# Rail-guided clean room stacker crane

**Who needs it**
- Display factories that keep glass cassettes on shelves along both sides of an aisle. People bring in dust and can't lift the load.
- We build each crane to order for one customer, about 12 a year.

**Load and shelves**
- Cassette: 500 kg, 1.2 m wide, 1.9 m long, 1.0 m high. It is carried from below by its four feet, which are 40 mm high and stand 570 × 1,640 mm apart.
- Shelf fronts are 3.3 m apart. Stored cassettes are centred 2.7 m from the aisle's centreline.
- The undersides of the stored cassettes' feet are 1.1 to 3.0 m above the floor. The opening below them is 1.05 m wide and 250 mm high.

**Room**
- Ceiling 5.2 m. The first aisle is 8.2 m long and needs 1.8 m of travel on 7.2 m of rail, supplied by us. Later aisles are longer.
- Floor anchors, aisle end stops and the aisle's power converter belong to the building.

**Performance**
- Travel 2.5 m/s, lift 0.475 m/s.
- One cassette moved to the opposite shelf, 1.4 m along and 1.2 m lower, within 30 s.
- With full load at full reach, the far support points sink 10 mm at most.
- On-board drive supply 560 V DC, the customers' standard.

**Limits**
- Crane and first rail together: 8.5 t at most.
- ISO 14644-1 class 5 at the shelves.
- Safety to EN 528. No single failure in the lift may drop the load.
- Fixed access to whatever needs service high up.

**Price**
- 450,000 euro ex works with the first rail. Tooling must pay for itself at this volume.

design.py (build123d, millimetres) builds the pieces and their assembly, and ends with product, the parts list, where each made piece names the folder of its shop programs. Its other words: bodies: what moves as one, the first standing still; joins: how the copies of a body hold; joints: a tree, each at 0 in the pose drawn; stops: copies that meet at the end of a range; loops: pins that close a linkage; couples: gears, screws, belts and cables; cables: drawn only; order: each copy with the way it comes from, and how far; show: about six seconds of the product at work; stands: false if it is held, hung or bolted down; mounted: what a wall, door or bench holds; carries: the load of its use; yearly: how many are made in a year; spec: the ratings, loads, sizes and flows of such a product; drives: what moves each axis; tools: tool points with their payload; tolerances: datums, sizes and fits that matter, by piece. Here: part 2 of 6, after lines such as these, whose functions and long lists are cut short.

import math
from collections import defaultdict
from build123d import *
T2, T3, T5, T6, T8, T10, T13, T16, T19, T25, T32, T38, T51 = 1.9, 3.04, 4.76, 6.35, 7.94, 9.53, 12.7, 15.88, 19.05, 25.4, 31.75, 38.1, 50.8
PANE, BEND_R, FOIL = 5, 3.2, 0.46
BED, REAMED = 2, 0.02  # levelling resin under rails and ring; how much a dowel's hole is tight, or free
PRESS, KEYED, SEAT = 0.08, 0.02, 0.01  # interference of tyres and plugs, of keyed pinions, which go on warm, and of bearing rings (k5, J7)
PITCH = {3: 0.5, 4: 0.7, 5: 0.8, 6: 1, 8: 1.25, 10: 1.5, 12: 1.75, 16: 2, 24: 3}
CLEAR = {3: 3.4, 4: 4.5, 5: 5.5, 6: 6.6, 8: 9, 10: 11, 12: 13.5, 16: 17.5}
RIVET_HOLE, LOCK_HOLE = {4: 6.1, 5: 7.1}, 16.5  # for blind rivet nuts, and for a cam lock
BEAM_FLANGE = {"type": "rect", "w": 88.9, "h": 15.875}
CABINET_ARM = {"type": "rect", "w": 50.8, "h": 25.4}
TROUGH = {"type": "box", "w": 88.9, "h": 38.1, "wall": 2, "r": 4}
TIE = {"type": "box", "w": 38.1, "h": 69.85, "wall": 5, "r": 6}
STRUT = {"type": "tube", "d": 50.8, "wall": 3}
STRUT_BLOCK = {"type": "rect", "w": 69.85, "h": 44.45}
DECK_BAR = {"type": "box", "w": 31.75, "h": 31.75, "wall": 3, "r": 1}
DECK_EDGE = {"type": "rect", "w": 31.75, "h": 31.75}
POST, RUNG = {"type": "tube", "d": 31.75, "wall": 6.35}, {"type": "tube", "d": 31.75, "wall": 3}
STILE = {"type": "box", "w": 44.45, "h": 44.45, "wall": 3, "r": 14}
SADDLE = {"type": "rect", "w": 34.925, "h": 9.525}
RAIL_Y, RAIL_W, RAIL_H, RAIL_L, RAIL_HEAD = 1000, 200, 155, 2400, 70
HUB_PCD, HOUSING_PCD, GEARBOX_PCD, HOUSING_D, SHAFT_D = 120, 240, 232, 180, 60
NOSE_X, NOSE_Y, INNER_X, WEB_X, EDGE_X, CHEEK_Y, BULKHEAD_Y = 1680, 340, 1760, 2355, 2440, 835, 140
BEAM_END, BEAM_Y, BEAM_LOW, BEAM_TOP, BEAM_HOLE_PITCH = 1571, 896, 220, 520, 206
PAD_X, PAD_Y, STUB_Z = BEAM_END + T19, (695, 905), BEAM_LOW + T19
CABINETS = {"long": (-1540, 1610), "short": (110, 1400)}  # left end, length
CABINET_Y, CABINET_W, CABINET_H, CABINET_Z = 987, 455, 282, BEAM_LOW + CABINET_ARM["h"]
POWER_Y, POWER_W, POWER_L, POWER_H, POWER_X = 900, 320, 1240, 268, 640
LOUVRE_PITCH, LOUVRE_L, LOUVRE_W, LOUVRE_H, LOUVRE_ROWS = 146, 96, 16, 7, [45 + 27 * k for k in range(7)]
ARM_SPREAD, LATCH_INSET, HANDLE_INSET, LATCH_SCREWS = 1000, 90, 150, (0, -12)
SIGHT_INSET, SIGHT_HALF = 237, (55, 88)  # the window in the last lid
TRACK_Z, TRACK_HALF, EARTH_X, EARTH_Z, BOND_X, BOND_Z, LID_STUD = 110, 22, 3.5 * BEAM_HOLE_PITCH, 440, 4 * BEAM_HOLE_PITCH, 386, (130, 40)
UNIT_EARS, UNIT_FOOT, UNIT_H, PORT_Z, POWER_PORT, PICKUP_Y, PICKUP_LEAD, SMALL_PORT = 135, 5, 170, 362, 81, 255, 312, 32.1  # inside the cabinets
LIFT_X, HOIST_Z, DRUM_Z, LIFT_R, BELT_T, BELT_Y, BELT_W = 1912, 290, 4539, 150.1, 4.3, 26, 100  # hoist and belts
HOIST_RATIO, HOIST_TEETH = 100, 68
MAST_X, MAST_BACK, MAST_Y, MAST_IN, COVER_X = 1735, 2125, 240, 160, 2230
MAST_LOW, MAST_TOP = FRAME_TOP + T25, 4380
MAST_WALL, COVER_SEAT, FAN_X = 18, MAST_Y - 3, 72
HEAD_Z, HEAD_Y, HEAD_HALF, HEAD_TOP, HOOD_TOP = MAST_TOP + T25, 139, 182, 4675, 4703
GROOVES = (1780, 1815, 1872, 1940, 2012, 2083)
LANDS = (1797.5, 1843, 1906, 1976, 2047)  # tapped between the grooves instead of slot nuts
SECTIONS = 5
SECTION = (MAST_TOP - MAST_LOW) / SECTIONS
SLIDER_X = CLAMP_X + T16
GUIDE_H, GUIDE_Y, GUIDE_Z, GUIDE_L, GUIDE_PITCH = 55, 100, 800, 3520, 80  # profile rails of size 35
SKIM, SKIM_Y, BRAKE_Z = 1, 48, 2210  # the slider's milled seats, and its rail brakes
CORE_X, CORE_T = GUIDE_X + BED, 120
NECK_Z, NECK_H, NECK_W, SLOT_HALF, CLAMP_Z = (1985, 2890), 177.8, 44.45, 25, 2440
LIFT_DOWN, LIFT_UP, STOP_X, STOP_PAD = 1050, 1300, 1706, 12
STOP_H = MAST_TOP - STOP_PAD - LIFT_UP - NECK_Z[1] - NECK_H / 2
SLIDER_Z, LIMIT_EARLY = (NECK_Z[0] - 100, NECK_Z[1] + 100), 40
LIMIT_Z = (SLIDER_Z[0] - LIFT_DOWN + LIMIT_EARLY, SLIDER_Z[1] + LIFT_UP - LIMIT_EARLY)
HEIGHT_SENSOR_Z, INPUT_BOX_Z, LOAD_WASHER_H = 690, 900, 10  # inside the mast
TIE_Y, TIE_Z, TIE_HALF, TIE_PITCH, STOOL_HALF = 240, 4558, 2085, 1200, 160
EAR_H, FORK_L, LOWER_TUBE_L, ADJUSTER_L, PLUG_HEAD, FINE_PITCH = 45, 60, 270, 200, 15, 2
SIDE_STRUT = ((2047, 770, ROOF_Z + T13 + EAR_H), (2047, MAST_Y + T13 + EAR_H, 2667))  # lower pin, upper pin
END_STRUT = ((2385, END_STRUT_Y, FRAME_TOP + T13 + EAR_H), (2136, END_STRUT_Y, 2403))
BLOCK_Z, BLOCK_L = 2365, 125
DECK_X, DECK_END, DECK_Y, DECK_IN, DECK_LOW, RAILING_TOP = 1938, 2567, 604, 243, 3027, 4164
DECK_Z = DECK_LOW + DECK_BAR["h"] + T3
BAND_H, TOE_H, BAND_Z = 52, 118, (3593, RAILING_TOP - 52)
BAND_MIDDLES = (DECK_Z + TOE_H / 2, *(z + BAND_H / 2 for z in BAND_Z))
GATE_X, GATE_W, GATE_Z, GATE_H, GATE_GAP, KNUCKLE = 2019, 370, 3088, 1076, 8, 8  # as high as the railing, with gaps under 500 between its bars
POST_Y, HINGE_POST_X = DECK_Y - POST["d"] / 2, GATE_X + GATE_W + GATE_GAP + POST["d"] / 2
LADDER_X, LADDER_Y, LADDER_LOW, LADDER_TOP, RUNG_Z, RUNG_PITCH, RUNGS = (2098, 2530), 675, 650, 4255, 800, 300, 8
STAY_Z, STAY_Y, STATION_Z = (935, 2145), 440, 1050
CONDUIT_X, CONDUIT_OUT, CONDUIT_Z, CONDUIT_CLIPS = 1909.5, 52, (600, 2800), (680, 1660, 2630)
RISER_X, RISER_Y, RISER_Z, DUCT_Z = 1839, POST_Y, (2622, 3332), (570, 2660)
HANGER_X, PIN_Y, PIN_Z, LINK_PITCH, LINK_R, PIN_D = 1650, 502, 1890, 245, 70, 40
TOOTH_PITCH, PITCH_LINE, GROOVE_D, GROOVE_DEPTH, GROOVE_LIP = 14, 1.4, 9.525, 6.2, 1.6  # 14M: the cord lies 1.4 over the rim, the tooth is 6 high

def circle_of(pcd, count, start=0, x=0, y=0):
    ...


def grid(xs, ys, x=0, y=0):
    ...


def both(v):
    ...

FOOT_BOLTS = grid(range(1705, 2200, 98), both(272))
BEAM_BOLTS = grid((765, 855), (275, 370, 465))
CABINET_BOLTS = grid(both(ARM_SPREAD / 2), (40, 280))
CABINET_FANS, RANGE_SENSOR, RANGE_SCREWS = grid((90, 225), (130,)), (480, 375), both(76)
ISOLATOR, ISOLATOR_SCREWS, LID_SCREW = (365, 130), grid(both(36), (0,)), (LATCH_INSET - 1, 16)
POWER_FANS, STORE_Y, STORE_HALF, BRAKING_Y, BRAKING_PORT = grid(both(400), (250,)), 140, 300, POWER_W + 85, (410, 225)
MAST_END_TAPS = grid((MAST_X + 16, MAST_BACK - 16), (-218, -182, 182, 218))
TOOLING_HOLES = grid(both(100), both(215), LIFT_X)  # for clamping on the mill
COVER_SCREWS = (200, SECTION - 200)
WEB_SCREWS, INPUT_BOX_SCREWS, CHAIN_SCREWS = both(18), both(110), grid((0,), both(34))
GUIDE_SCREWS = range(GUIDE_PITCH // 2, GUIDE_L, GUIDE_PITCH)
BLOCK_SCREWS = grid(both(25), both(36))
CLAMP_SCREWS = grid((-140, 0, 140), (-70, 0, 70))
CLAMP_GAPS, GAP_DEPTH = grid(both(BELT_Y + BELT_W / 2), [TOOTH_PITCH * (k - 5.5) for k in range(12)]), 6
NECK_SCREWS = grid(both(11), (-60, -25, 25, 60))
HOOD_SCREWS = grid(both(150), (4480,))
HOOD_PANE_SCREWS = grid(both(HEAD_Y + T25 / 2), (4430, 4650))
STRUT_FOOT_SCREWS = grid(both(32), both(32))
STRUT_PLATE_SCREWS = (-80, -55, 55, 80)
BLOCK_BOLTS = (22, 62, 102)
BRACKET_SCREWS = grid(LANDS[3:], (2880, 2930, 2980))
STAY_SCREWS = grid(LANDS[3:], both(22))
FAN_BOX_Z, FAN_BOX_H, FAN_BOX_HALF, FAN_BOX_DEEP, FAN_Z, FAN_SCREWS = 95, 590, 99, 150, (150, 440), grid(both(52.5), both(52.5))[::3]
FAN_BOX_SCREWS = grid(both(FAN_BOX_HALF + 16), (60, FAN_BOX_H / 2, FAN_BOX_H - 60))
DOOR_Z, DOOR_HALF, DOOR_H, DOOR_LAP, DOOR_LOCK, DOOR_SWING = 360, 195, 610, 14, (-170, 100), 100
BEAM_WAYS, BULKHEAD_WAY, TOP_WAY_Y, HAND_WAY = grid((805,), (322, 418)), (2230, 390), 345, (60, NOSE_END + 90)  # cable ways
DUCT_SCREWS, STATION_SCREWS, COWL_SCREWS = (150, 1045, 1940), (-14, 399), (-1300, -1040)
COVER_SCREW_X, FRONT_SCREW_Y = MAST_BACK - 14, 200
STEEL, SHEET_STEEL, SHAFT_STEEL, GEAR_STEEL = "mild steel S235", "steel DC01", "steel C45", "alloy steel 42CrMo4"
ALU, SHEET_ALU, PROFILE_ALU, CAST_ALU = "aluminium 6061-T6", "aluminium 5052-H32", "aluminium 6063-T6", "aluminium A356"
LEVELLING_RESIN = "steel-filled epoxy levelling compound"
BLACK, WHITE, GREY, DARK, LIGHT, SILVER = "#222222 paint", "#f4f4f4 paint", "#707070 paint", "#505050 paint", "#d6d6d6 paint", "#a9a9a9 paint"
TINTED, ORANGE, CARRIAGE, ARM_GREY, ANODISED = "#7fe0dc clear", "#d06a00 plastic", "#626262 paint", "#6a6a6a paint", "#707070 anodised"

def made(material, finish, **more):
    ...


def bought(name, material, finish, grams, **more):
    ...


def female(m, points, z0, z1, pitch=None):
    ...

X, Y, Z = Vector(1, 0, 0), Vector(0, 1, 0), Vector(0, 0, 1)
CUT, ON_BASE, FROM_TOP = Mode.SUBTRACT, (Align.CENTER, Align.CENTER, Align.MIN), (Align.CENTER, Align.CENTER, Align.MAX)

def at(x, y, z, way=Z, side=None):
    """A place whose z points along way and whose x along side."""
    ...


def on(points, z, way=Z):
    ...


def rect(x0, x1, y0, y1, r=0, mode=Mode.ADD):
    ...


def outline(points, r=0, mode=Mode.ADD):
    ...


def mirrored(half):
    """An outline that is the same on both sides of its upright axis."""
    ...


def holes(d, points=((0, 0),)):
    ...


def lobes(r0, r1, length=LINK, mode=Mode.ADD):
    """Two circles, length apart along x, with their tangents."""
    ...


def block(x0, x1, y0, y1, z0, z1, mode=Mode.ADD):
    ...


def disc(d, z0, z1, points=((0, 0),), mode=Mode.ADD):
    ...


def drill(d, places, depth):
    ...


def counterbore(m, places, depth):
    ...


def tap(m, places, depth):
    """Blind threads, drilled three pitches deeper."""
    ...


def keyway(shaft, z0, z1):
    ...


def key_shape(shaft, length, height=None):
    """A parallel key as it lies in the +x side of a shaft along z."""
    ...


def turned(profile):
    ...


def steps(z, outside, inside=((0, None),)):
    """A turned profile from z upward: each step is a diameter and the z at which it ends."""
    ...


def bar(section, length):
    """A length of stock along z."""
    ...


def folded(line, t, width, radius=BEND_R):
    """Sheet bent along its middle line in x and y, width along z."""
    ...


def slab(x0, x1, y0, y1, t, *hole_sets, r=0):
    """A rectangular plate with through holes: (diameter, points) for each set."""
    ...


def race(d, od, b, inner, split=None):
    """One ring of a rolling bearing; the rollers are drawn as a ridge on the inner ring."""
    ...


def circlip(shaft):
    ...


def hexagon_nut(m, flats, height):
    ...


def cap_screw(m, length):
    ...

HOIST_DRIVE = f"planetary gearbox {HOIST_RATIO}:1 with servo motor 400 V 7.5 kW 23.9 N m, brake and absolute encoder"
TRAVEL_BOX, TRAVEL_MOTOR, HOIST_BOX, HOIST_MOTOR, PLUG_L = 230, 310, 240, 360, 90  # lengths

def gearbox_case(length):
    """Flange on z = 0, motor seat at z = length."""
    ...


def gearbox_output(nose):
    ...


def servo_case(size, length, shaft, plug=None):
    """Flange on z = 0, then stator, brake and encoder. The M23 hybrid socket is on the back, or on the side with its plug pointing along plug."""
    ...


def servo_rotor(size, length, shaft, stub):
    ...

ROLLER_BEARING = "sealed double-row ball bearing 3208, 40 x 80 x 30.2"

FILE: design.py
@bought(ROLLER_BEARING, "bearing steel", "ground steel", 320)
def make_roller_bearing_outer():
    return race(40, 80, 30.2, False)


@bought(ROLLER_BEARING, "bearing steel", "ground steel", 260)
def make_roller_bearing_inner():
    return race(40, 80, 30.2, True)


@bought("shaft circlip DIN 471 40 x 1.75", "spring steel", "blackened steel", 6, flexible=True)
def make_pin_circlip():
    return circlip(40)


# =========================== Long beams ===========================
@made(STEEL, WHITE)
def make_beam_web():  # two halves, as the laser's table is too short
    row = grid([BEAM_HOLE_PITCH * (k + 0.5) for k in range(7)], [(BEAM_LOW + BEAM_TOP) / 2 - 8])
    return slab(0, BEAM_END, BEAM_LOW + BEAM_FLANGE["h"], BEAM_TOP - BEAM_FLANGE["h"], T10, (100, row), (CLEAR[10], [(x + BEAM_HOLE_PITCH / 2, z) for x, z in row]))


@made(STEEL, WHITE)
def make_beam_flange():
    return bar(BEAM_FLANGE, 2 * BEAM_END)


@made(STEEL, WHITE)
def make_beam_end():
    return slab(735, PAD_Y[1], BEAM_LOW, BEAM_TOP, T19, (CLEAR[16], BEAM_BOLTS), (50, BEAM_WAYS))


@made(STEEL, WHITE)
def make_beam_gusset():
    with BuildPart() as p:
        with BuildSketch():
            outline([(PAD_X - 220, BEAM_TOP), (PAD_X, BEAM_TOP), (PAD_X, 620), (PAD_X - 35, 620), (PAD_X - 220, BEAM_TOP + 15)])
        extrude(amount=T10)
    return p.part


@made(STEEL, WHITE)
def make_cable_trough():
    return bar(TROUGH, 2 * BEAM_END - 60)


@made(SHEET_STEEL, WHITE)
def make_cable_keeper():  # across the near beam's open side, it keeps the cables out of the carriage's way
    return slab(*both(15), BEAM_LOW + BEAM_FLANGE["h"], BEAM_TOP - BEAM_FLANGE["h"], T3)


@bought("weld-on cable cleat 14", "steel", "zinc steel", 25)
def make_cable_cleat():
    with BuildPart() as p:
        block(-8, 8, -10, 10, -19, 0)
        drill(14.5, [at(8, 0, -9.1, X)], 16)
    return p.part


@made(STEEL, WHITE)
def make_cabinet_arm():
    with BuildPart() as p:
        add(bar(CABINET_ARM, CABINET_Y - BEAM_Y + 400))
        drill(8, [at(0, CABINET_ARM["h"] / 2, CABINET_Y - BEAM_Y + y, Y) for _, y in CABINET_BOLTS[:2]], CABINET_ARM["h"])
    return p.part


@made(STEEL, WHITE)
def make_power_arm():
    with BuildPart() as p:
        add(bar(CABINET_ARM, BRAKING_Y + 40))
        drill(8, [at(0, CABINET_ARM["h"] / 2, POWER_Y - BEAM_Y + y, Y) for _, y in CABINET_BOLTS[:2] + [(0, BRAKING_Y)]], CABINET_ARM["h"])
    return p.part


# =========================== Cabinets: x from the middle, y from the beam outward, z from the floor ===========================
def tray_line(length, height):
    return mirrored([(length / 2 - T2 / 2, height), (length / 2 - T2 / 2, T2 / 2)])


def lid_line(width):
    return [(0, T2 / 2), (width + 2.2, T2 / 2), (width + 2.2, -20)]


def louvre_columns(size):
    return [k * LOUVRE_PITCH for k in {"long": (-5, -4, -3, -1, 0, 1, 3, 4, 5), "short": (-4, -3, -1, 0, 1, 3, 4)}[size]]


def latch_places(length):
    return [s * x for s in (1, -1) for x in (LATCH_INSET, length / 2 - LATCH_INSET)]


def cable_ports(middle):
    """Three holes in a back wall that line up with holes of the beam."""
    first = round(middle / BEAM_HOLE_PITCH - 0.5)
    return [BEAM_HOLE_PITCH * (first + k + 0.5) for k in (-2, 0, 2)]


def tray(length, width, height, vented):
    """Floor and both ends; z runs from the beam outward."""
    with BuildPart() as p:
        add(folded(tray_line(length, height), T2, width - 2 * T2))
        drill(CLEAR[8], [at(x, T2, y - T2, Y) for x, y in CABINET_BOLTS], T2)
        if vented:
            vents = [(110 + 24 * row, 60 + 40 * k + 20 * (row % 2)) for row in range(6) for k in range(9)]
            drill(18, [at(length / 2, y, z, X) for y, z in vents], T2)
            fans = [at(T2 - length / 2, y, z - T2, X, Z) for z, y in CABINET_FANS]
            drill(112, fans, T2)
            drill(CLEAR[4], [q * hole for q in fans for hole in on(FAN_SCREWS, 0)], T2)
    return p.part


def cabinet_front(size):
    length = CABINETS[size][1]
    with BuildPart() as hood:
        for drop, mode in ((0, Mode.ADD), (T2, CUT)):
            root = [(x, y, T2 - drop) for x, y in ((-LOUVRE_L / 2, -LOUVRE_W / 2), (-LOUVRE_L / 2, LOUVRE_W / 2), (LOUVRE_L / 2, LOUVRE_W / 2), (LOUVRE_L / 2, -LOUVRE_W / 2))]
            lip = [(x, -LOUVRE_W / 2, T2 - drop + LOUVRE_H) for x in both(LOUVRE_L / 2 - LOUVRE_H)]
            faces = [root, [root[0], root[1], lip[0]], [root[1], root[2], lip[1], lip[0]], [root[2], root[3], lip[1]], [root[3], root[0], *lip]]
            wedge = Solid(Shell([Face(Wire.make_polygon(f)) for f in faces])).fix()
            if not drop:
                block(*both(LOUVRE_L / 2), *both(LOUVRE_W / 2), 0, T2)
            add(wedge, mode=mode)
    louvres = grid(louvre_columns(size), LOUVRE_ROWS)
    with BuildPart() as p:
        with BuildSketch():
            rect(*both(length / 2), 0, CABINET_H - 4)
            holes(RIVET_HOLE[4], grid(latch_places(length), LATCH_SCREWS, 0, CABINET_H + T2 - 45))
            with Locations(*louvres):
                Rectangle(LOUVRE_L, LOUVRE_W, mode=CUT)
        extrude(amount=T2)
        with Locations(*louvres):
            add(hood.part)
    return p.part


def cabinet_back(size):
    left, length = CABINETS[size]
    middle = left + length / 2
    return slab(*both(length / 2), 0, CABINET_H, T2, (70, grid([middle - x for x in cable_ports(middle)], [PORT_Z - CABINET_Z])))


def lid(length, width, handles):
    with BuildPart() as p:
        add(folded(lid_line(width), T2, length))
        drill(CLEAR[6], [at(LID_SCREW[1], T2, z, Y) for z in (LID_SCREW[0], length - LID_SCREW[0])], T2)
        for z in (HANDLE_INSET, length - HANDLE_INSET) if handles else ():
            block(width / 2 - 48, width / 2 + 48, 0, T2, z - 16, z + 16, CUT)
    return p.part


def gear_tray(size):
    length = CABINETS[size][1]
    taps = [(x, CABINET_W / 2 + y) for _, x in SWITCHGEAR[size] for y in both(UNIT_EARS)]
    return slab(*both(length / 2 - 20), 15, CABINET_W - 15, T8, (CLEAR[8], CABINET_BOLTS), (5, taps), r=5)


@made(SHEET_STEEL, GREY)
def make_long_tray():
    length = CABINETS["long"][1]
    switch = at(T2 - length / 2, ISOLATOR[1], ISOLATOR[0] - T2, X, Z)
    with BuildPart() as p:
        add(tray(length, CABINET_W, CABINET_H, True))
        drill(22.5, [switch], T2)
        drill(CLEAR[5], [switch * hole for hole in on(ISOLATOR_SCREWS, 0)], T2)
    return p.part


@made(SHEET_STEEL, GREY)
def make_short_tray():
    return tray(CABINETS["short"][1], CABINET_W, CABINET_H, True)


@made(SHEET_STEEL, GREY)
def make_long_front():
    return cabinet_front("long")


@made(SHEET_STEEL, GREY)
def make_short_front():
    return cabinet_front("short")


@made(SHEET_STEEL, GREY)
def make_long_back():
    return cabinet_back("long")


@made(SHEET_STEEL, GREY)
def make_short_back():
    return cabinet_back("short")


@made(SHEET_STEEL, GREY)
def make_long_lid():
    return lid(CABINETS["long"][1] / 2 - 2, CABINET_W, True)


@made(SHEET_STEEL, GREY)
def make_short_lid():
    return lid(CABINETS["short"][1] / 2 - 2, CABINET_W, True)


@made(SHEET_STEEL, GREY)
def make_sight_lid():
    with BuildPart() as p:
        add(make_short_lid())
        with BuildSketch(at(CABINET_W / 2, 0, SIGHT_INSET, Y, Z)):
            rect(*both(SIGHT_HALF[0]), *both(SIGHT_HALF[1]), 5)
        extrude(amount=T2, mode=CUT)
    return p.part


@made("acrylic", "clear")
def make_sight_pane():
    return slab(*both(SIGHT_HALF[0] + 10), *both(SIGHT_HALF[1] + 10), PANE, r=5)


@made(SHEET_STEEL, GREY)
def make_lid_rail():  # under the seam between two lids
    return slab(*both(20), T2, CABINET_W - T2, T5)


@made(SHEET_STEEL, GREY)
def make_lid_tab():  # each lid is screwed to two of them, so that only a tool opens it
    return slab(*both(20), T2, 30, T5, (6, [(0, LID_SCREW[1])]))


@made(SHEET_ALU, "aluminium")
def make_long_chassis():
    return gear_tray("long")


@made(SHEET_ALU, "aluminium")
def make_short_chassis():
    return gear_tray("short")


@bought("snap-in recessed pull 110 x 44", "ABS", "#484848 plastic", 25)
def make_lid_pull():
    with BuildPart() as p:
        with BuildSketch():
            RectangleRounded(110, 44, 5)
        extrude(amount=2.5)
        block(-47.9, 47.9, -15.9, 15.9, -18, 0)
        with BuildSketch(Plane.YZ):
            outline(mirrored([(15.9, -8), (16.5, -T2 - 0.05)]))
        extrude(amount=12, both=True)
        block(-46.5, 46.5, -14.5, 14.5, -16.5, 2.5, CUT)
    return p.part


@bought("push-in cable grommet 70", "rubber", "black rubber", 18)
def make_port_grommet():
    return turned(steps(-4, [(70.08, 0), (82, 3)], [(64, None)]))


@bought("push-in cable grommet 32", "rubber", "black rubber", 5)
def make_small_grommet():
    return turned(steps(-10, [(SMALL_PORT + PRESS, 0), (38, 3)], [(28, None)]))


@made(SHEET_STEEL, GREY)
def make_power_tray():
    with BuildPart() as p:
        add(tray(POWER_L, POWER_W, POWER_H, False))
        drill(CLEAR[5], [at(x, T2, PICKUP_Y - T2, Y) for x in both(UNIT_EARS)], T2)
        drill(SMALL_PORT, [at(PICKUP_LEAD, T2, PICKUP_Y - T2, Y)], T2)
        drill(RIVET_HOLE[5], [at(x, T2, STORE_Y - T2, Y) for x in both(STORE_HALF + 15)], T2)
        fans = [at(x, T2, y - T2, Y, -X) for x, y in POWER_FANS]
        drill(112, fans, T2)
        drill(CLEAR[4], [q * hole for q in fans for hole in on(FAN_SCREWS, 0)], T2)
    return p.part


@made(SHEET_STEEL, GREY)
def make_power_back():
    return slab(*both(POWER_L / 2), 0, POWER_H, T2, (70, [(POWER_PORT, PORT_Z - CABINET_Z)]))


@made(SHEET_STEEL, GREY)
def make_power_front():
    latches = grid(both(POWER_L / 2 - LATCH_INSET), LATCH_SCREWS, 0, POWER_H + T2 - 45)
    with BuildPart() as p:
        add(slab(*both(POWER_L / 2), 0, POWER_H - 4, T2, (RIVET_HOLE[4], latches), (SMALL_PORT, [BRAKING_PORT])))
        with BuildSketch():  # the fans' air leaves here
            with Locations((0, 190)), GridLocations(22, 0, 24, 1):
                SlotOverall(90, 10, rotation=90)
        extrude(amount=T2, mode=CUT)
    return p.part


@made(SHEET_STEEL, GREY)
def make_power_lid():
    return lid(POWER_L, POWER_W, False)


def switchgear(width, height, fins=0):
    """A cabinet unit lying on its back, with two ears and a row of plugs."""
    with BuildPart() as p:
        block(*both(width / 2), *both(UNIT_EARS + 10), 0, UNIT_FOOT)
        block(*both(width / 2), *both(UNIT_EARS - 20), UNIT_FOOT, height)
        block(-15, 15, -90, 90, height, height + 14)
        for k in range(fins):
            block(width / 2 - 6 - 9 * k, width / 2 - 11 - 9 * k, *both(UNIT_EARS - 20), 8, 50, CUT)
        drill(CLEAR[5], on(grid((0,), both(UNIT_EARS)), UNIT_FOOT), UNIT_FOOT)
    return p.part


@bought("servo amplifier 560 V DC, 7.5 kW, 21 A, 55 A peak, with safe torque off and brake output", "aluminium", "#30343a plastic", 6500)
def make_large_amplifier():
    return switchgear(130, UNIT_H, 5)


@bought("servo amplifier 560 V DC, 3 kW, 9 A, 27 A peak, with safe torque off and brake output", "aluminium", "#30343a plastic", 3600)
def make_small_amplifier():
    return switchgear(90, UNIT_H, 3)


@bought("motion and safety controller 24 V 30 W with radio link", "ABS", "#d8c020 plastic", 2200)
def make_controller():
    return switchgear(160, UNIT_H)


@bought("converter 560 V DC to 24 V 40 A, 960 W, fused", "aluminium", "aluminium", 2900)
def make_control_supply():
    return switchgear(80, UNIT_H, 2)


@bought("fuses and two safety contactors 560 V DC 160 A", "PA6", "#b8b8b8 plastic", 5200)
def make_contactor_unit():
    return switchgear(150, UNIT_H)


@bought("panel-mounted isolator switch 560 V DC 160 A", "PA6", "#b8b8b8 plastic", 1100, threads=female(5, ISOLATOR_SCREWS, 0, -14))
def make_isolator():
    with BuildPart() as p:
        block(-45, 45, -50, 50, -70, 0)
        drill(5, on(ISOLATOR_SCREWS, 0), 14)
        drill(8.1, on([(0, 0)], 0), 20)
    return p.part


@bought("lockable rotary handle with shaft, for an isolator", "PA6", "#c0281e plastic", 150)
def make_isolator_handle():  # on the outside of the long cabinet's end; drawn switched on
    with BuildPart() as p:
        add(slab(*both(44), *both(44), 4, (CLEAR[5], ISOLATOR_SCREWS), r=6))
        disc(8, -20, 0)
        disc(56, 4, 16)
        block(-8, 8, -34, 34, 16, 36)
    return p.part


@bought("braking chopper with resistor in a touch-proof housing, 560 V 2 kW, 25 kW peak, and thermal cut-out", "aluminium", "#8c8c8c paint", 9000)
def make_braking_unit():  # one in the open air behind each power box
    with BuildPart() as p:
        add(slab(*both(ARM_SPREAD / 2 + 20), *both(35), 3, (CLEAR[8], grid(both(ARM_SPREAD / 2), (0,)))))
        block(-440, 440, -50, 50, 3, 110)
        for y in range(-36, 37, 18):
            block(-380, 380, y - 4, y + 4, 80, 110, CUT)
    return p.part


@bought("capacitor store with converter and fuse, 560 V DC, 60 kJ, 20 kW", "aluminium", "aluminium", 16000)
def make_energy_store():  # it takes what lowering and braking give back, and covers the peaks
    with BuildPart() as p:
        add(slab(*both(STORE_HALF + 25), *both(45), UNIT_FOOT, (CLEAR[5], grid(both(STORE_HALF + 15), (0,)))))
        block(*both(STORE_HALF), *both(50), UNIT_FOOT, UNIT_H)
        block(-90, 90, -15, 15, UNIT_H, UNIT_H + 14)
    return p.part


@bought("pickup regulator 560 V DC 20 kW", "aluminium", "aluminium", 14000)
def make_pickup_regulator():
    return switchgear(110, UNIT_H, 8)


@bought("inductive power pickup 20 kW", "epoxy", "black plastic", 16000, threads=female(5, grid(both(UNIT_EARS), (0,)), 0, -14))
def make_power_pickup():
    with BuildPart() as p:
        block(-260, 260, -50, 50, TRACK_Z - 25 - CABINET_Z, 0)
        for y in both(TRACK_HALF):
            block(-260, 260, y - 16, y + 16, -CABINET_Z, TRACK_Z + 35 - CABINET_Z, CUT)
        drill(5, on(grid(both(UNIT_EARS), (0,)), 0), 14)
    return p.part


@bought("inductive power track, two litz cables on a carrier, bridged at one end", "PVC", "#505050 plastic", 19000)
def make_power_track():  # on the floor behind the far rail
    with BuildPart() as p:
        with BuildSketch():
            rect(-35, 35, 0, 8)
            for x in both(TRACK_HALF):
                rect(x - 3, x + 3, 0, TRACK_Z)
                with Locations((x, TRACK_Z)):
                    Circle(8)
        extrude(amount=2 * RAIL_L)
    return p.part


@bought("earth weld stud M6 with tag and nut", "steel", "zinc steel", 8)
def make_earth_stud():
    with BuildPart() as p:
        disc(12, 0, 5)
        disc(6, 0, 14)
    return p.part


SWITCHGEAR = {
    "long": [(make_large_amplifier, 660), (make_large_amplifier, 380), (make_large_amplifier, 200), (make_contactor_unit, -50), (make_control_supply, -390), (make_controller, -650)],
    "short": [(make_large_amplifier, -600), (make_large_amplifier, -380), (make_large_amplifier, -190), (make_small_amplifier, 100), (make_small_amplifier, 300)],
}


# =========================== Hoist; z runs along its shaft from the middle of the frame ===========================
PULLEY_L, HOIST_KEY_Z, HOIST_KEY_L = 135, 60, 360
HOIST_FACE = BULKHEAD_Y + T25
HOIST_SHAFT = steps(-HOIST_FACE - 50, [(SHAFT_D - 0.04, HOIST_FACE + 105)])
FLANGE_BEARING = "piloted flange bearing unit 60 mm with locking collar"


@bought(HOIST_DRIVE, "cast iron", SILVER, 38000)
def make_hoist_gearbox():
    return gearbox_case(HOIST_BOX)


@bought(HOIST_DRIVE, "steel", "steel", 7000)
def make_hoist_output():
    return gearbox_output(PULLEY_L - HOIST_FACE)


@bought(HOIST_DRIVE, "aluminium", SILVER, 24000)
def make_hoist_motor():
    return servo_case(180, HOIST_MOTOR, 35, -Z)


@bought(HOIST_DRIVE, "steel", "steel", 10000)
def make_hoist_rotor():
    return servo_rotor(180, HOIST_MOTOR, 35, HOIST_BOX - 125.05)


@made(GEAR_STEEL, "steel")
def make_hoist_shaft():
    with BuildPart() as p:
        add(turned(HOIST_SHAFT))
        with Locations((0, 0, HOIST_KEY_Z)):
            add(key_shape(SHAFT_D, HOIST_KEY_L), mode=CUT)
    return p.part


@bought("parallel key DIN6885 A 18 x 11 x 360", "steel C45", "steel", 550)
def make_hoist_key():
    return key_shape(SHAFT_D, HOIST_KEY_L)


def tip_radius(teeth):
    return teeth * TOOTH_PITCH / (2 * math.pi) - PITCH_LINE


def grooves(teeth):
    """The centres of a 14M pulley's round-bottomed grooves."""
    return circle_of(2 * (tip_radius(teeth) - GROOVE_DEPTH) + GROOVE_D, teeth)


def toothed_rim(teeth):
    """The outline of a 14M pulley: each groove runs into the lands by two rounded lips."""
    tip, r = tip_radius(teeth), GROOVE_D / 2
    middle, lip = tip - GROOVE_DEPTH + r, tip - GROOVE_LIP
    out = X.rotate(Axis.Z, math.degrees(math.acos((middle ** 2 + lip ** 2 - (r + GROOVE_LIP) ** 2) / (2 * middle * lip))))
    flank = X * middle + (out * lip - X * middle).normalized() * r
    crest = out * lip + ((flank - out * lip).normalized() + out).normalized() * GROOVE_LIP
    side = [flank, crest, out * tip]
    tooth = [Vector(q.X, -q.Y) for q in side[::-1]] + [X * (middle - r)] + side + [(X * tip).rotate(Axis.Z, 180 / teeth)]
    points = [q.rotate(Axis.Z, 360 * k / teeth) for k in range(teeth) for q in tooth] + tooth[:1]
    return Face(Wire([Edge.make_three_point_arc(*points[k:k + 3]) for k in range(0, len(points) - 1, 2)]))


@bought("timing pulley 14M, 68 teeth, for a belt 100 wide, bore 60 with keyway", "cast iron", SILVER, 26000)
def make_hoist_pulley():
    with BuildPart() as p:
        disc(2 * LIFT_R, BELT_Y - 4, BELT_Y + BELT_W + 4)
        disc(GROOVE_D, 0, PULLEY_L, grooves(HOIST_TEETH), CUT)
        for z in (BELT_Y - 4, BELT_Y + BELT_W + 0.3):
            disc(2 * LIFT_R + 14, z, z + 3.7)
        disc(250, 0, 62, mode=CUT)
        disc(250, 90, PULLEY_L, mode=CUT)
        disc(110, 0, PULLEY_L)
        disc(SHAFT_D, 0, PULLEY_L, mode=CUT)
        keyway(SHAFT_D, 0, PULLEY_L)
    return p.part


@bought(FLANGE_BEARING, "cast iron", SILVER, 7500)
def make_hoist_bearing_housing():
    with BuildPart() as p:
        add(turned(steps(-20, [(HOUSING_D - 0.06, 0), (260, 18), (150, 35)], [(84.06, 0), (110, 25.1), (84.06, None)])))
        drill(CLEAR[12], on(circle_of(GEARBOX_PCD, 6, 30), 18), 18)
    return p.part


@bought(FLANGE_BEARING, "bearing steel", "ground steel", 1500)
def make_hoist_bearing_insert():
    return turned(steps(PULLEY_L - HOIST_FACE, [(84, 0.05), (108, 25.05), (84, 48)], [(SHAFT_D - 0.04, None)]))


@bought("steel-cord polyurethane timing belt 14M, 100 wide, cut to 9450", "rubber", "#77808c plastic", 10400, flexible=True)
def make_lift_belt():  # its ends meet in the clamp; drawn without teeth
    with BuildPart() as p:
        with BuildSketch():
            lobes(LIFT_R + BELT_T, LIFT_R + BELT_T, DRUM_Z - HOIST_Z)
            lobes(LIFT_R, LIFT_R, DRUM_Z - HOIST_Z, CUT)
        extrude(amount=BELT_W)
    return p.part


# =========================== Mast ===========================
def mast_side_taps():
    """Thread, x and height of the holes in each side wall."""
    taps = [(10, x, z) for x, z in BRACKET_SCREWS] + [(10, x, z + level) for level in STAY_Z for x, z in STAY_SCREWS]
    taps += [(12, LANDS[4], SIDE_STRUT[1][2] + z) for z in STRUT_PLATE_SCREWS] + [(12, LANDS[4], BLOCK_Z + z) for z in BLOCK_BOLTS]
    taps += [(8, LANDS[2], z) for z in BAND_MIDDLES]
    return taps + [(8, x, z) for x, z in grid((LANDS[1], LANDS[3]), CONDUIT_CLIPS)] + [(6, LANDS[0], DUCT_Z[0] + z) for z in DUCT_SCREWS]


@made(PROFILE_ALU, "#bdbdbd paint")
def make_mast():
    length, rebate = MAST_TOP - MAST_LOW, MAST_BACK - 28
    with BuildPart() as p:
        with BuildSketch():  # an H, with the rails on its web
            rect(CORE_X, CORE_X + CORE_T, *both(MAST_IN))
            for s in (1, -1):
                rect(MAST_X, MAST_BACK, s * MAST_IN, s * MAST_Y)
                rect(rebate, MAST_BACK, s * COVER_SEAT, s * MAST_Y, mode=CUT)
                for y0, y1 in ((0, 58), (63, MAST_IN - 4)):
                    rect(CORE_X + 18, CORE_X + CORE_T - 6, s * y0, s * y1, mode=CUT)
                for x0, x1 in ((MAST_X + 32, 1865), (1872, 2008), (2015, MAST_BACK - 32)):
                    rect(x0, x1, s * (MAST_IN + 6), s * (MAST_Y - MAST_WALL), mode=CUT)
                for x in GROOVES:
                    rect(x - 5, x + 5, s * (MAST_Y - 4), s * MAST_Y, mode=CUT)
                    rect(x - 9, x + 9, s * (MAST_Y - 10), s * (MAST_Y - 4), mode=CUT)
        extrude(amount=length)
        for m in (6, 8, 10, 12):
            drill(m, [at(x, s * MAST_Y, z - MAST_LOW, Y * s) for size, x, z in mast_side_taps() if size == m for s in (1, -1)], MAST_WALL)
        drill(8, [at(CORE_X, y, GUIDE_Z + z - MAST_LOW, -X) for y, z in grid(both(GUIDE_Y), GUIDE_SCREWS)], 18)
        drill(5, [at(CORE_X, y, z - MAST_LOW, -X) for y, z in grid(WEB_SCREWS, (HEIGHT_SENSOR_Z, *LIMIT_Z))], 18)
        drill(5, [at(CORE_X + CORE_T, y, INPUT_BOX_Z + z - MAST_LOW, X) for y, z in zip(WEB_SCREWS, INPUT_BOX_SCREWS)], 6)
        tap(16, on(MAST_END_TAPS, 0, -Z) + on(MAST_END_TAPS, length), 40)
        levels = [(s, k * SECTION + z) for s in (1, -1) for k in range(SECTIONS) for z in COVER_SCREWS]
        tap(5, [at(MAST_X, s * FRONT_SCREW_Y, z, -X) for s, z in levels] + [at(COVER_SCREW_X, s * COVER_SEAT, z, Y * s) for s, z in levels], 12)
    return p.part


@made(STEEL, LIGHT)
def make_mast_foot():
    with BuildPart() as p:
        with BuildSketch():
            rect(1670, COVER_X + 2, *both(300), 8)
            rect(LIFT_X - 168, LIFT_X + 168, *both(135), 8, CUT)
            holes(CLEAR[6], TOOLING_HOLES)
        extrude(amount=T25)
        counterbore(16, on(FOOT_BOLTS, T25) + on(MAST_END_TAPS, 0, -Z), T25)
    return p.part


@made(STEEL, LIGHT)
def make_head_plate():
    with BuildPart() as p:
        with BuildSketch():
            rect(1698, 2200, *both(275), 8)
            rect(LIFT_X - 168, LIFT_X + 168, *both(HEAD_Y - 2), 8, CUT)
            holes(10, grid(both(STOOL_HALF), both(TIE_Y), LIFT_X))
            holes(CLEAR[6], TOOLING_HOLES)
        extrude(amount=T25)
        counterbore(16, on(MAST_END_TAPS, T25), T25)
    return p.part


@made(STEEL, LIGHT)
def make_lift_stop():
    with BuildPart() as p:
        with BuildSketch():
            rect(*both(95), 0, STOP_H)
            rect(*both(70), 22, STOP_H - 24, 12, CUT)
        extrude(amount=T19)
    return p.part


@made("rubber", "#d8d8d8 plastic")
def make_stop_pad():
    return slab(0, T19, *both(80), STOP_PAD)


@made(STEEL, LIGHT)
def make_head_cheek():
    with BuildPart() as p:
        with BuildSketch():
            rect(*both(HEAD_HALF), HEAD_Z, HEAD_TOP)
            with Locations((0, DRUM_Z)):
                SlotCenterToCenter(30, SHAFT_D + 0.5, rotation=90, mode=CUT)  # the axle is drawn up in it to tension the belts
        extrude(amount=T25)
        drill(CLEAR[12], [at(0, HEAD_TOP, T25 / 2, Y)], HEAD_TOP - DRUM_Z)
        drill(5, on(HOOD_SCREWS, T25), T25)
        tap(5, [at(s * HEAD_HALF, z, T25 / 2, X * s) for s in (1, -1) for _, z in HOOD_PANE_SCREWS[:2]], 12)
    return p.part


DRUM_HALF, DRUM_BEARING = HEAD_Y - T10 - 0.1, "sealed ball bearing 6212, 60 x 110 x 22"
DRUM_RIM, DRUM_SCREWS = 2 * LIFT_R + 14, circle_of(270, 6)  # a rib between the belts and a flange outside each
HEAD_DRUM = steps(-DRUM_HALF, [(2 * LIFT_R, 3 - BELT_Y), (DRUM_RIM, BELT_Y - 3), (2 * LIFT_R, DRUM_HALF)], [(110 - SEAT, 22 - DRUM_HALF), (98, DRUM_HALF - 22), (110 - SEAT, None)])
DRUM_AXLE = steps(-HEAD_Y - 25, [(SHAFT_D - 0.02, HEAD_Y + 25)])
HEAD_HOOD = mirrored([(HEAD_Y + T25 + T2 / 2, HEAD_Z + 18), (HEAD_Y + T25 + T2 / 2, HOOD_TOP - T2 / 2)])  # longer legs would hit the brake's ram


@made(ALU, "aluminium")
def make_head_drum():
    with BuildPart() as p:
        add(turned(HEAD_DRUM))
        tap(5, on(DRUM_SCREWS, DRUM_HALF) + on(DRUM_SCREWS, -DRUM_HALF, -Z), 12)
    return p.part


@made(SHEET_ALU, "aluminium")
def make_drum_flange():
    with BuildPart() as p:
        with BuildSketch():
            Circle(DRUM_RIM / 2)
            holes(240)
            holes(CLEAR[5], DRUM_SCREWS)
        extrude(amount=T3)
    return p.part


@made(SHAFT_STEEL, "steel")
def make_drum_axle():
    with BuildPart() as p:
        add(turned(DRUM_AXLE))
        drill(12, [at(SHAFT_D / 2, 0, z, X) for z in both(HEAD_Y + T25 / 2)], SHAFT_D)
    return p.part


@bought("socket screw M12 x 160, threaded to the head, class 10.9", "steel", "blackened steel", 135, threads=[{"male": True, "d": 12, "pitch": PITCH[12], "from": [0, 0, -4], "to": [0, 0, -160]}])
def make_tension_screw():
    return cap_screw(12, 160)


@bought("ring force sensor for M12, 30 kN, 24 V", "stainless steel", "steel", 40)
def make_load_washer():  # the drum hangs on two: they tell a slack or broken belt and an overload
    return turned(steps(0, [(25, LOAD_WASHER_H)], [(12.4, None)]))


@made(STEEL, "steel")
def make_drum_spacer():
    with BuildPart() as p:
        disc(76, 0, T10)
        Hole(SHAFT_D / 2 + 0.15)
    return p.part


@bought(DRUM_BEARING, "bearing steel", "ground steel", 430)
def make_drum_bearing_outer():
    return race(60, 110, 22, False)


@bought(DRUM_BEARING, "bearing steel", "ground steel", 350)
def make_drum_bearing_inner():
    return race(60, 110, 22, True)

@made(SHEET_ALU, WHITE)
def make_head_hood():
    with BuildPart() as p:
        add(folded(HEAD_HOOD, T2, 2 * HEAD_HALF))
        drill(CLEAR[5], [at(s * (HEAD_Y + T25 + T2), z, HEAD_HALF + x, X * s) for s in (1, -1) for x, z in HOOD_SCREWS], T2)
    return p.part


def hood_pane():
    return slab(*both(HEAD_Y + T25 + T2), HEAD_Z + 1, HOOD_TOP, PANE, (CLEAR[5], HOOD_PANE_SCREWS), r=4)


@made("acrylic", TINTED)
def make_outer_hood_pane():
    return hood_pane()


@made("acrylic", "clear", folder="outer_hood_pane")
def make_inner_hood_pane():
    return hood_pane()


@made(SHEET_ALU, "#c4c4c4 paint")
def make_front_cover():
    return slab(SLOT_HALF, MAST_Y, 0.75, SECTION - 0.75, T2, (CLEAR[5], grid([FRONT_SCREW_Y], COVER_SCREWS)))


@made(SHEET_ALU, "#c4c4c4 paint")
def make_window_cover():
    with BuildPart() as p:
        add(make_front_cover())
        with BuildSketch():
            for z0, z1 in ((40, 360), (450, SECTION - 40)):
                rect(SLOT_HALF + 20, MAST_IN - 14, z0, z1, 5)
        extrude(amount=T2, mode=CUT)
    return p.part


@made("acrylic", "clear")
def make_cover_pane():
    return slab(SLOT_HALF + 8, MAST_IN - 2, 25, SECTION - 25, 2, r=3)


OUTER_COVER = [(x, y) for y, x in mirrored([(COVER_SEAT + T2 / 2, MAST_BACK - 26), (COVER_SEAT + T2 / 2, COVER_X - 45), (COVER_SEAT - 25, COVER_X - T2 / 2)])]


@made(SHEET_ALU, "#e6e6e6 paint")
def make_outer_cover():
    with BuildPart() as p:
        with Locations((0, 0, 0.75)):
            add(folded(OUTER_COVER, T2, SECTION - 1.5))
        drill(CLEAR[5], [at(COVER_SCREW_X, s * (COVER_SEAT + T2), z, Y * s) for s in (1, -1) for z in COVER_SCREWS], T2)
    return p.part


@made(SHEET_ALU, "#e6e6e6 paint")
def make_door_cover():
    with BuildPart() as p:
        add(make_outer_cover())
        block(COVER_X - T2, COVER_X, *both(DOOR_HALF - DOOR_LAP), *(DOOR_Z + z for z in both(DOOR_H / 2 - DOOR_LAP)), CUT)
    return p.part


@made(SHEET_ALU, "#e6e6e6 paint")
def make_fan_cover():
    with BuildPart() as p:
        add(make_outer_cover())
        block(COVER_X - T2, COVER_X, *both(80), FAN_BOX_Z + 30, FAN_BOX_Z + FAN_BOX_H - 30, CUT)
        drill(RIVET_HOLE[4], [at(COVER_X, y, FAN_BOX_Z + z, X) for y, z in FAN_BOX_SCREWS], T2)
    return p.part


@made(SHEET_ALU, LIGHT)
def make_door_frame():
    with BuildPart() as p:
        with BuildSketch():
            rect(*both(DOOR_HALF), *both(DOOR_H / 2), 4)
            rect(45 - DOOR_HALF, DOOR_HALF - 32, *both(DOOR_H / 2 - 45), 4, CUT)
            holes(LOCK_HOLE, [DOOR_LOCK])
        extrude(amount=T3)
    return p.part


@made("acrylic", "clear")
def make_door_pane():
    return slab(37 - DOOR_HALF, DOOR_HALF - 22, *both(DOOR_H / 2 - 39), PANE, r=4)


DOOR_HINGE, CAM_LOCK = f"cranked weld-on aluminium hinge 70 x 28 with a stop at {DOOR_SWING} degrees", "quarter-turn cam lock M16 x 1 with slotted insert and detent"


def hinge_half(reach, crank=0):
    """The half that reaches along -x has the outer knuckles and the pin."""
    with BuildPart() as p:
        block(math.copysign(7.2, reach), reach, -KNUCKLE - crank, -4, -35, 35)
        for z0, z1 in [(-35, -15), (15, 35)] if reach < 0 else [both(14.95)]:
            block(0, reach, -KNUCKLE, -4, z0, z1)
            disc(14, z0, z1)
        disc(6 if reach < 0 else 6.06, -35, 35, mode=Mode.ADD if reach < 0 else CUT)
    return p.part


@bought(DOOR_HINGE, "aluminium", "aluminium", 32)
def make_door_hinge():
    return hinge_half(-14, T3)


@bought(DOOR_HINGE, "aluminium", "aluminium", 17)
def make_door_hinge_leaf():
    return hinge_half(14)


@bought(CAM_LOCK, "zinc", "chrome", 22, threads=[{"male": True, "d": 16, "pitch": 1, "from": [0, 0, 0], "to": [0, 0, -18]}])
def make_door_lock():
    return turned(steps(-18, [(16, 0), (22, 3)], [(10.06, None)]))


@bought("thin nut M16 x 1", "steel", "zinc steel", 5, threads=female(16, [(0, 0)], 0, 4, 1))
def make_barrel_nut():
    return hexagon_nut(16, 20, 4)


@bought(CAM_LOCK, "zinc", "chrome", 14, threads=female(4, [(0, 0)], -20.5, -10))
def make_lock_insert():
    with BuildPart() as p:
        add(turned(steps(-18.05, [(10, 3.05), (14, 6)])))
        block(-3.5, 3.5, -3.5, 3.5, -20.5, -17)
        block(-7, 7, -0.8, 0.8, 4, 6, CUT)
        drill(4, on([(0, 0)], -20.5, -Z), 10.5)
    return p.part


@bought("cranked cam 26 with square hole, for a cam lock", "steel", "zinc steel", 15)
def make_door_cam():
    back = -T3 - T2
    with BuildPart() as p:
        block(-7, 16, -7, 7, -21, -18.05)
        block(13, 16, -7, 7, -21, back)
        block(13, 26, -7, 7, back - 3, back)
        block(-3.53, 3.53, -3.53, 3.53, -20.6, -18, CUT)
        drill(CLEAR[4], on([(0, 0)], -20), 1)
    return p.part


@made(SHEET_ALU, LIGHT)
def make_door_handle():
    with BuildPart() as p:
        with BuildSketch() as s:
            outline(mirrored([(60, 0), (60, 40)]))
            fillet(s.vertices().group_by(Axis.Y)[-1], 18)
            rect(-50, 50, -20, 30, 8, CUT)
        extrude(amount=T6)
    return p.part


FAN_BOX = [(x, y) for y, x in mirrored([(FAN_BOX_HALF + 28, T2 / 2), (FAN_BOX_HALF, T2 / 2), (FAN_BOX_HALF, FAN_BOX_DEEP)])]


@made(SHEET_ALU, WHITE)
def make_fan_box():
    wall = FAN_BOX_HALF + T2 / 2
    with BuildPart() as p:
        add(folded(FAN_BOX, T2, FAN_BOX_H))
        block(FAN_BOX_DEEP - T2, FAN_BOX_DEEP + T2, *both(78), 30, FAN_BOX_H - 30, CUT)
        drill(112, [at(FAN_X, wall, z, Y) for z in FAN_Z], T2)
        drill(CLEAR[4], [at(FAN_X + a, wall, z + b, Y) for z in FAN_Z for a, b in FAN_SCREWS], T2)
        drill(CLEAR[4], [at(T2, y, z, X) for y, z in FAN_BOX_SCREWS], T2)
    return p.part


@made(SHEET_ALU, WHITE)
def make_fan_box_end():
    return slab(0, FAN_BOX_DEEP + T2 / 2, *both(FAN_BOX_HALF + T2 / 2), T2, r=3)


@made("acrylic", "clear")
def make_fan_box_pane():
    return slab(*both(92), 12, FAN_BOX_H - 12, 3, r=4)


@bought("fan 120 x 38 with fine filter and guard, 24 V 9 W", "PBT", "black plastic", 420, threads=female(4, FAN_SCREWS, 0, 10))
def make_filter_fan():
    with BuildPart() as p:
        with BuildSketch():
            RectangleRounded(120, 120, 8)
        extrude(amount=10)
        disc(120, 10, 38)
        disc(112, 4, 38, mode=CUT)
        disc(44, 4, 36)
        with Locations((0, 0, 22)), PolarLocations(37, 7):
            Box(34, 26, 1.5, rotation=(40, 0, 0))
        drill(4, on(FAN_SCREWS, 10), 10)
    return p.part


# =========================== Lift guide and slider ===========================
LIFT_GUIDE = "profile rail and carriage 35, long, 3520 long, 60.2 kN"


def guide_section(play):
    return mirrored([(17 + play, -play), (17 + play, 13), (12.5 + play, 17), (12.5 + play, 20), (17 + play, 23), (17 + play, 29 + play)])


@bought(LIFT_GUIDE, "bearing steel", "ground steel", 22200)
def make_lift_rail():
    with BuildPart() as p:
        with BuildSketch(Plane.XZ):
            outline(guide_section(0))
        extrude(amount=-GUIDE_L)
        drill(9, on(grid((0,), GUIDE_SCREWS), 29), 29)
        drill(14, on(grid((0,), GUIDE_SCREWS), 29), 12)
    return p.part


@bought(LIFT_GUIDE, "bearing steel", "ground steel", 1920, threads=female(8, BLOCK_SCREWS, GUIDE_H, GUIDE_H - 12))
def make_lift_block():
    with BuildPart() as p:
        block(-35, 35, -53, 53, 7.5, GUIDE_H)
        block(-34, 34, -69, 69, 7.5, GUIDE_H - 2.5)
        with BuildSketch(Plane.XZ):
            outline(guide_section(0.05))
        extrude(amount=70, both=True, mode=CUT)
        drill(8, on(BLOCK_SCREWS, GUIDE_H), 12)
    return p.part


@bought(f"{LEVELLING_RESIN}, 0.6 kg", "epoxy", "#404040 plastic", 600)
def make_rail_bed():  # with a datum shoulder; both are cast against one ground master, as no mill here is long enough
    with BuildPart() as p:
        block(-17, 22, 0, GUIDE_L, -BED, 0)
        block(17, 22, 0, GUIDE_L, 0, 5)
        drill(9, on(grid((0,), GUIDE_SCREWS), 0), BED)
    return p.part


@bought("spring-applied safety brake for profile rail 35, 10 kN, released by 24 V 40 W", "steel", "blackened steel", 5500, threads=female(8, BLOCK_SCREWS, GUIDE_H, GUIDE_H - 12))
def make_rail_brake():  # drawn released; two hold each end of the carriage to its mast, whatever belt, key or gearbox do
    with BuildPart() as p:
        block(-50, 50, -100, 100, 7.5, GUIDE_H)
        with BuildSketch(Plane.XZ):
            outline(guide_section(0.3))
        extrude(amount=100, both=True, mode=CUT)
        drill(8, on(BLOCK_SCREWS, GUIDE_H), 12)
    return p.part


def web_sensor(height):
    with BuildPart() as p:
        add(slab(*both(24), *both(20), 4, (CLEAR[5], grid(WEB_SCREWS, (0,)))))
        block(-12, 12, -20, 20, 4, height)
    return p.part


@bought("inductive safety sensor 24 V, range 12, two outputs", "PBT", "#d8c020 plastic", 120)
def make_limit_sensor():  # the slider covers it just before each end of the lift
    return web_sensor(GUIDE_H - 5)


@bought("laser distance sensor 24 V 2 W, 5 m", "ABS", "#30343a plastic", 150)
def make_height_sensor():  # it looks up at the slider's edge: the two tell skew, a jumped tooth and overspeed
    return web_sensor(GUIDE_H + 24)


@bought("safety input box 24 V with eight M12 sockets", "PBT", "#d8c020 plastic", 450)
def make_input_box():
    with BuildPart() as p:
        add(slab(*both(25), *both(120), 4, (CLEAR[5], list(zip(WEB_SCREWS, INPUT_BOX_SCREWS)))))
        block(-25, 25, -100, 100, 4, 30)
    return p.part


@made(STEEL, DARK)
def make_slider():
    with BuildPart() as p:
        with BuildSketch():
            rect(*both(152), *SLIDER_Z, 10)
            holes(CLEAR[8], [(y + a, z + b) for y, z in grid(both(GUIDE_Y), (*NECK_Z, BRAKE_Z)) for a, b in BLOCK_SCREWS])
            holes(8, [(y, CLAMP_Z + z) for y, z in CLAMP_SCREWS])
            for z in both(CLAMP_Z - BRAKE_Z):
                rect(-42, 42, CLAMP_Z + z - 115, CLAMP_Z + z + 115, 30, CUT)
        extrude(amount=T25)
        for s in (1, -1):  # milled flat after the necks are welded on
            block(s * SKIM_Y, s * 152, *SLIDER_Z, T25 - SKIM, T25, CUT)
    return p.part


NECK = {"type": "rect", "w": NECK_W, "h": NECK_H}
NECK_L = SLIDER_X - HANGER_X - T38


@made(STEEL, DARK)
def make_slider_neck():
    with BuildPart() as p:
        add(bar(NECK, NECK_L))
        tap(10, on(NECK_SCREWS, NECK_L), 26)
    return p.part


@made(STEEL, "blackened steel")
def make_clamp_base():  # six teeth of each belt end lie in its gaps
    with BuildPart() as p:
        add(slab(*both(152), *both(95), T16, (CLEAR[8], CLAMP_SCREWS), r=8))
        with BuildSketch(Plane.XY.offset(T16)):
            with Locations(*CLAMP_GAPS):
                SlotCenterToCenter(BELT_W, GROOVE_D)
        extrude(amount=-GAP_DEPTH, mode=CUT)
    return p.part


@made(STEEL, "blackened steel")
def make_clamp_plate():
    return slab(*both(152), *both(95), T10, (CLEAR[8], CLAMP_SCREWS), r=8)


# =========================== Top tie ===========================
STOOL_H, RUNG_HALF = TIE_Z - HEAD_Z - 2 * T10, TIE_Y - TIE["w"] / 2 - T6


@made(STEEL, DARK)
def make_stool_plate():
    return slab(*both(STOOL_HALF + 16), *both(34), T10, (CLEAR[10], grid(both(STOOL_HALF), (0,))), r=5)


@made(STEEL, DARK)
def make_stool_web():
    return slab(*both(STOOL_HALF - 18), 0, STOOL_H, T10, (82, grid(both(74), [STOOL_H / 2])))


@made(STEEL, DARK)
def make_stool_rib():
    return slab(T10 / 2, 34, 0, STOOL_H, T10)


@made(STEEL, DARK)
def make_tie_bar():
    with BuildPart() as p:
        add(bar(TIE, 2 * TIE_HALF))
        drill(CLEAR[10], [at(0, -TIE["h"] / 2, TIE_HALF + a + b, -Y) for a, b in grid(both(LIFT_X), both(STOOL_HALF))], TIE["wall"])
    return p.part


@made(STEEL, DARK)
def make_nut_bar():  # inside each end of a tie bar
    return slab(*both(TIE_HALF - LIFT_X), *both(12.5), T13, (10, grid(both(STOOL_HALF), (0,))))


@made(STEEL, DARK)
def make_tie_cap():
    return slab(*both(TIE["w"] / 2), *both(TIE["h"] / 2), T3, r=TIE["r"])


@made(STEEL, DARK)
def make_tie_rung():
    return bar(TIE, 2 * RUNG_HALF)


@made(STEEL, DARK)
def make_tie_gusset():
    return slab(*both(60), *both(TIE["h"] / 2 + 3), T6, (11, grid(both(42), (0,))), r=4)


# =========================== Struts: z from the lower pin to the upper, the pins along x ===========================
STRUT_PLUG = steps(0, [(STRUT["d"], PLUG_HEAD), (STRUT["d"] - 2 * STRUT["wall"] - 0.3, 45)], [(24, None)])
UPPER_TUBE_Z, FORK_GAP, FORK_SLOT, FORK_ROOT_R = FORK_L + LOWER_TUBE_L + ADJUSTER_L, T19 + 0.4, 40, 8.5


@made(STEEL, SILVER)
def make_strut_fork():
    with BuildPart() as p:
        with BuildSketch(Plane.XZ):
            rect(*both(T51 / 2), -22, FORK_L)
            rect(*both(FORK_GAP / 2), *both(FORK_SLOT), FORK_ROOT_R, CUT)
        extrude(amount=T38 / 2, both=True)
        drill(16.5, [at(T51 / 2, 0, 0, X)], T51 / 2)
        drill(16, [at(-T51 / 2, 0, 0, -X)], T51 / 2)
    return p.part


@made(STEEL, SILVER)
def make_lower_strut_tube():
    return bar(STRUT, LOWER_TUBE_L)


@made(STEEL, SILVER)
def make_side_strut_tube():
    return bar(STRUT, math.dist(*SIDE_STRUT) - UPPER_TUBE_Z - FORK_L)


@made(STEEL, SILVER)
def make_end_strut_tube():
    return bar(STRUT, math.dist(*END_STRUT) - UPPER_TUBE_Z - FORK_L)


@made(STEEL, SILVER)
def make_coarse_plug():
    return turned(STRUT_PLUG)


@made(STEEL, SILVER)
def make_fine_plug():  # two pitches set a strut by 1 mm a turn, in place of a left-hand thread
    return turned(STRUT_PLUG)


@bought("differential adjusting stud M24 x 3 and M24 x 2, 250 long, with hexagon", "steel", "zinc steel", 1050,
        threads=[{"male": True, "d": 24, "pitch": pitch, "from": [0, 0, s * 15], "to": [0, 0, s * 125]} for s, pitch in ((1, FINE_PITCH), (-1, PITCH[24]))])
def make_strut_stud():
    with BuildPart() as p:
        Cylinder(12, 250)
        with BuildSketch():
            RegularPolygon(18, 6, major_radius=False)
        extrude(amount=15, both=True)
    return p.part


@bought("hexagon nut M24", "steel", "zinc steel", 110, threads=female(24, [(0, 0)], 0, 21.5))
def make_coarse_nut():
    return hexagon_nut(24, 36, 21.5)


@bought("hexagon nut M24 x 2", "steel", "zinc steel", 110, threads=female(24, [(0, 0)], 0, 21.5, FINE_PITCH))
def make_fine_nut():
    return hexagon_nut(24, 36, 21.5)


@made(STEEL, LIGHT)
def make_strut_ear():
    with BuildPart() as p:
        with BuildSketch():
            Circle(25)
            rect(-25, 25, -EAR_H, 0)
            holes(16.5)
        extrude(amount=T19)
    return p.part


@made(STEEL, LIGHT)
def make_strut_foot():
    return slab(*both(48), *both(48), T13, (CLEAR[10], STRUT_FOOT_SCREWS), r=6)


@made(STEEL, WHITE)
def make_strut_plate():
    return slab(*both(45), *both(100), T13, (CLEAR[12], grid((0,), STRUT_PLATE_SCREWS)), r=6)


@made(ALU, SILVER)
def make_strut_block():
    with BuildPart() as p:
        add(bar(STRUT_BLOCK, BLOCK_L))
        drill(CLEAR[12], [at(0, STRUT_BLOCK["h"] / 2, z, Y) for z in BLOCK_BOLTS], STRUT_BLOCK["h"])
    return p.part


@made(STEEL, SILVER)
def make_strut_horn():
    x, z, half = END_STRUT[1][0] - LANDS[4], END_STRUT[1][2] - BLOCK_Z, STRUT_BLOCK["w"] / 2
    with BuildPart() as p:
        with BuildSketch():
            outline([(-half, 0), (half, 0), (x + 24, z - 22), (x + 24, z + 20), (half, BLOCK_L), (-half, BLOCK_L)], 12)
            holes(CLEAR[12], grid((0,), BLOCK_BOLTS))
            holes(16.5, [(x, z)])
        extrude(amount=T19)
    return p.part


# =========================== Platforms and ladders ===========================
BAR, GATE_HINGE = DECK_BAR["w"], "self-closing weld-on aluminium spring hinge 70 x 60"
OUTER_BAND = [(x, y) for y, x in mirrored([(DECK_Y + T3 / 2, HINGE_POST_X - 12), (DECK_Y + T3 / 2, DECK_END + T3 / 2)])]
INNER_BAND = [(DECK_X - T3 / 2, DECK_Y), (DECK_X - T3 / 2, MAST_Y + T3 / 2), (LANDS[2] - 30, MAST_Y + T3 / 2)]
STILE_BACK = LADDER_Y - STILE["h"] / 2
REST_L, REST_SCREW = STILE_BACK - DECK_Y - T3, LADDER_X[1] - 14
REST_DROP = BAND_H - CABINET_ARM["h"] / 2  # from each band's top: the upper screw passes under the hand rail
REST_Z = [top - REST_DROP for top in (DECK_Z + TOE_H, *(z + BAND_H for z in BAND_Z))]
RUNG_L = LADDER_X[1] - LADDER_X[0] - STILE["w"] - 2 * SADDLE["h"]


@made(SHEET_ALU, LIGHT)
def make_platform_bracket():
    with BuildPart() as p:
        with BuildSketch():
            outline([(DECK_X + 6, 2858), (2125, 2858), (DECK_END - 4, DECK_LOW - 40), (DECK_END - 4, DECK_LOW), (DECK_X + 6, DECK_LOW)])
            holes(CLEAR[10], BRACKET_SCREWS)
        extrude(amount=T10)
    return p.part


@made(ALU, LIGHT)
def make_deck_edge():  # solid, as the posts twist it
    return bar(DECK_EDGE, 2 * DECK_Y)


@made(ALU, LIGHT)
def make_deck_joist():
    return bar(DECK_BAR, DECK_END - BAR - DECK_X)


@made(ALU, LIGHT)
def make_deck_end():
    return bar(DECK_BAR, DECK_Y - DECK_IN - 2 * BAR)


@made(SHEET_ALU, LIGHT)
def make_platform_deck():
    with BuildPart() as p:
        with BuildSketch():
            rect(DECK_X, DECK_END, *both(DECK_Y))
            rect(DECK_X - 20, COVER_X + 10, *both(DECK_IN), 10, CUT)
            wings = grid(range(2000, 2260, 50), [s * y for s in (1, -1) for y in range(320, 560, 50)])
            holes(22, wings + grid(range(2300, 2520, 50), [y for y in range(-525, 550, 50) if abs(y) != 275]))
        extrude(amount=T3)
    return p.part


@made(ALU, SILVER)
def make_railing_post():
    return bar(POST, RAILING_TOP - DECK_Z)


@made(ALU, "#858585 paint")
def make_hand_rail():  # behind the top band, it spreads a push over all the outer posts
    return bar(DECK_BAR, 2 * DECK_Y - 8)


@bought("ribbed tube plug 31.75", "LDPE", "#a9a9a9 plastic", 5)
def make_post_plug():
    return turned(steps(-12, [(POST["d"] - 2 * POST["wall"] + PRESS, 0), (POST["d"], 3)]))


def outer_band(height):
    with BuildPart() as p:
        add(folded(OUTER_BAND, T3, height))
        drill(CLEAR[8], [at(REST_SCREW, DECK_Y + T3, height - REST_DROP, Y)], T3)
    return p.part


@made(SHEET_ALU, "#858585 paint")
def make_outer_band():
    return outer_band(BAND_H)


@made(SHEET_ALU, "#858585 paint")
def make_outer_toe_board():
    return outer_band(TOE_H)
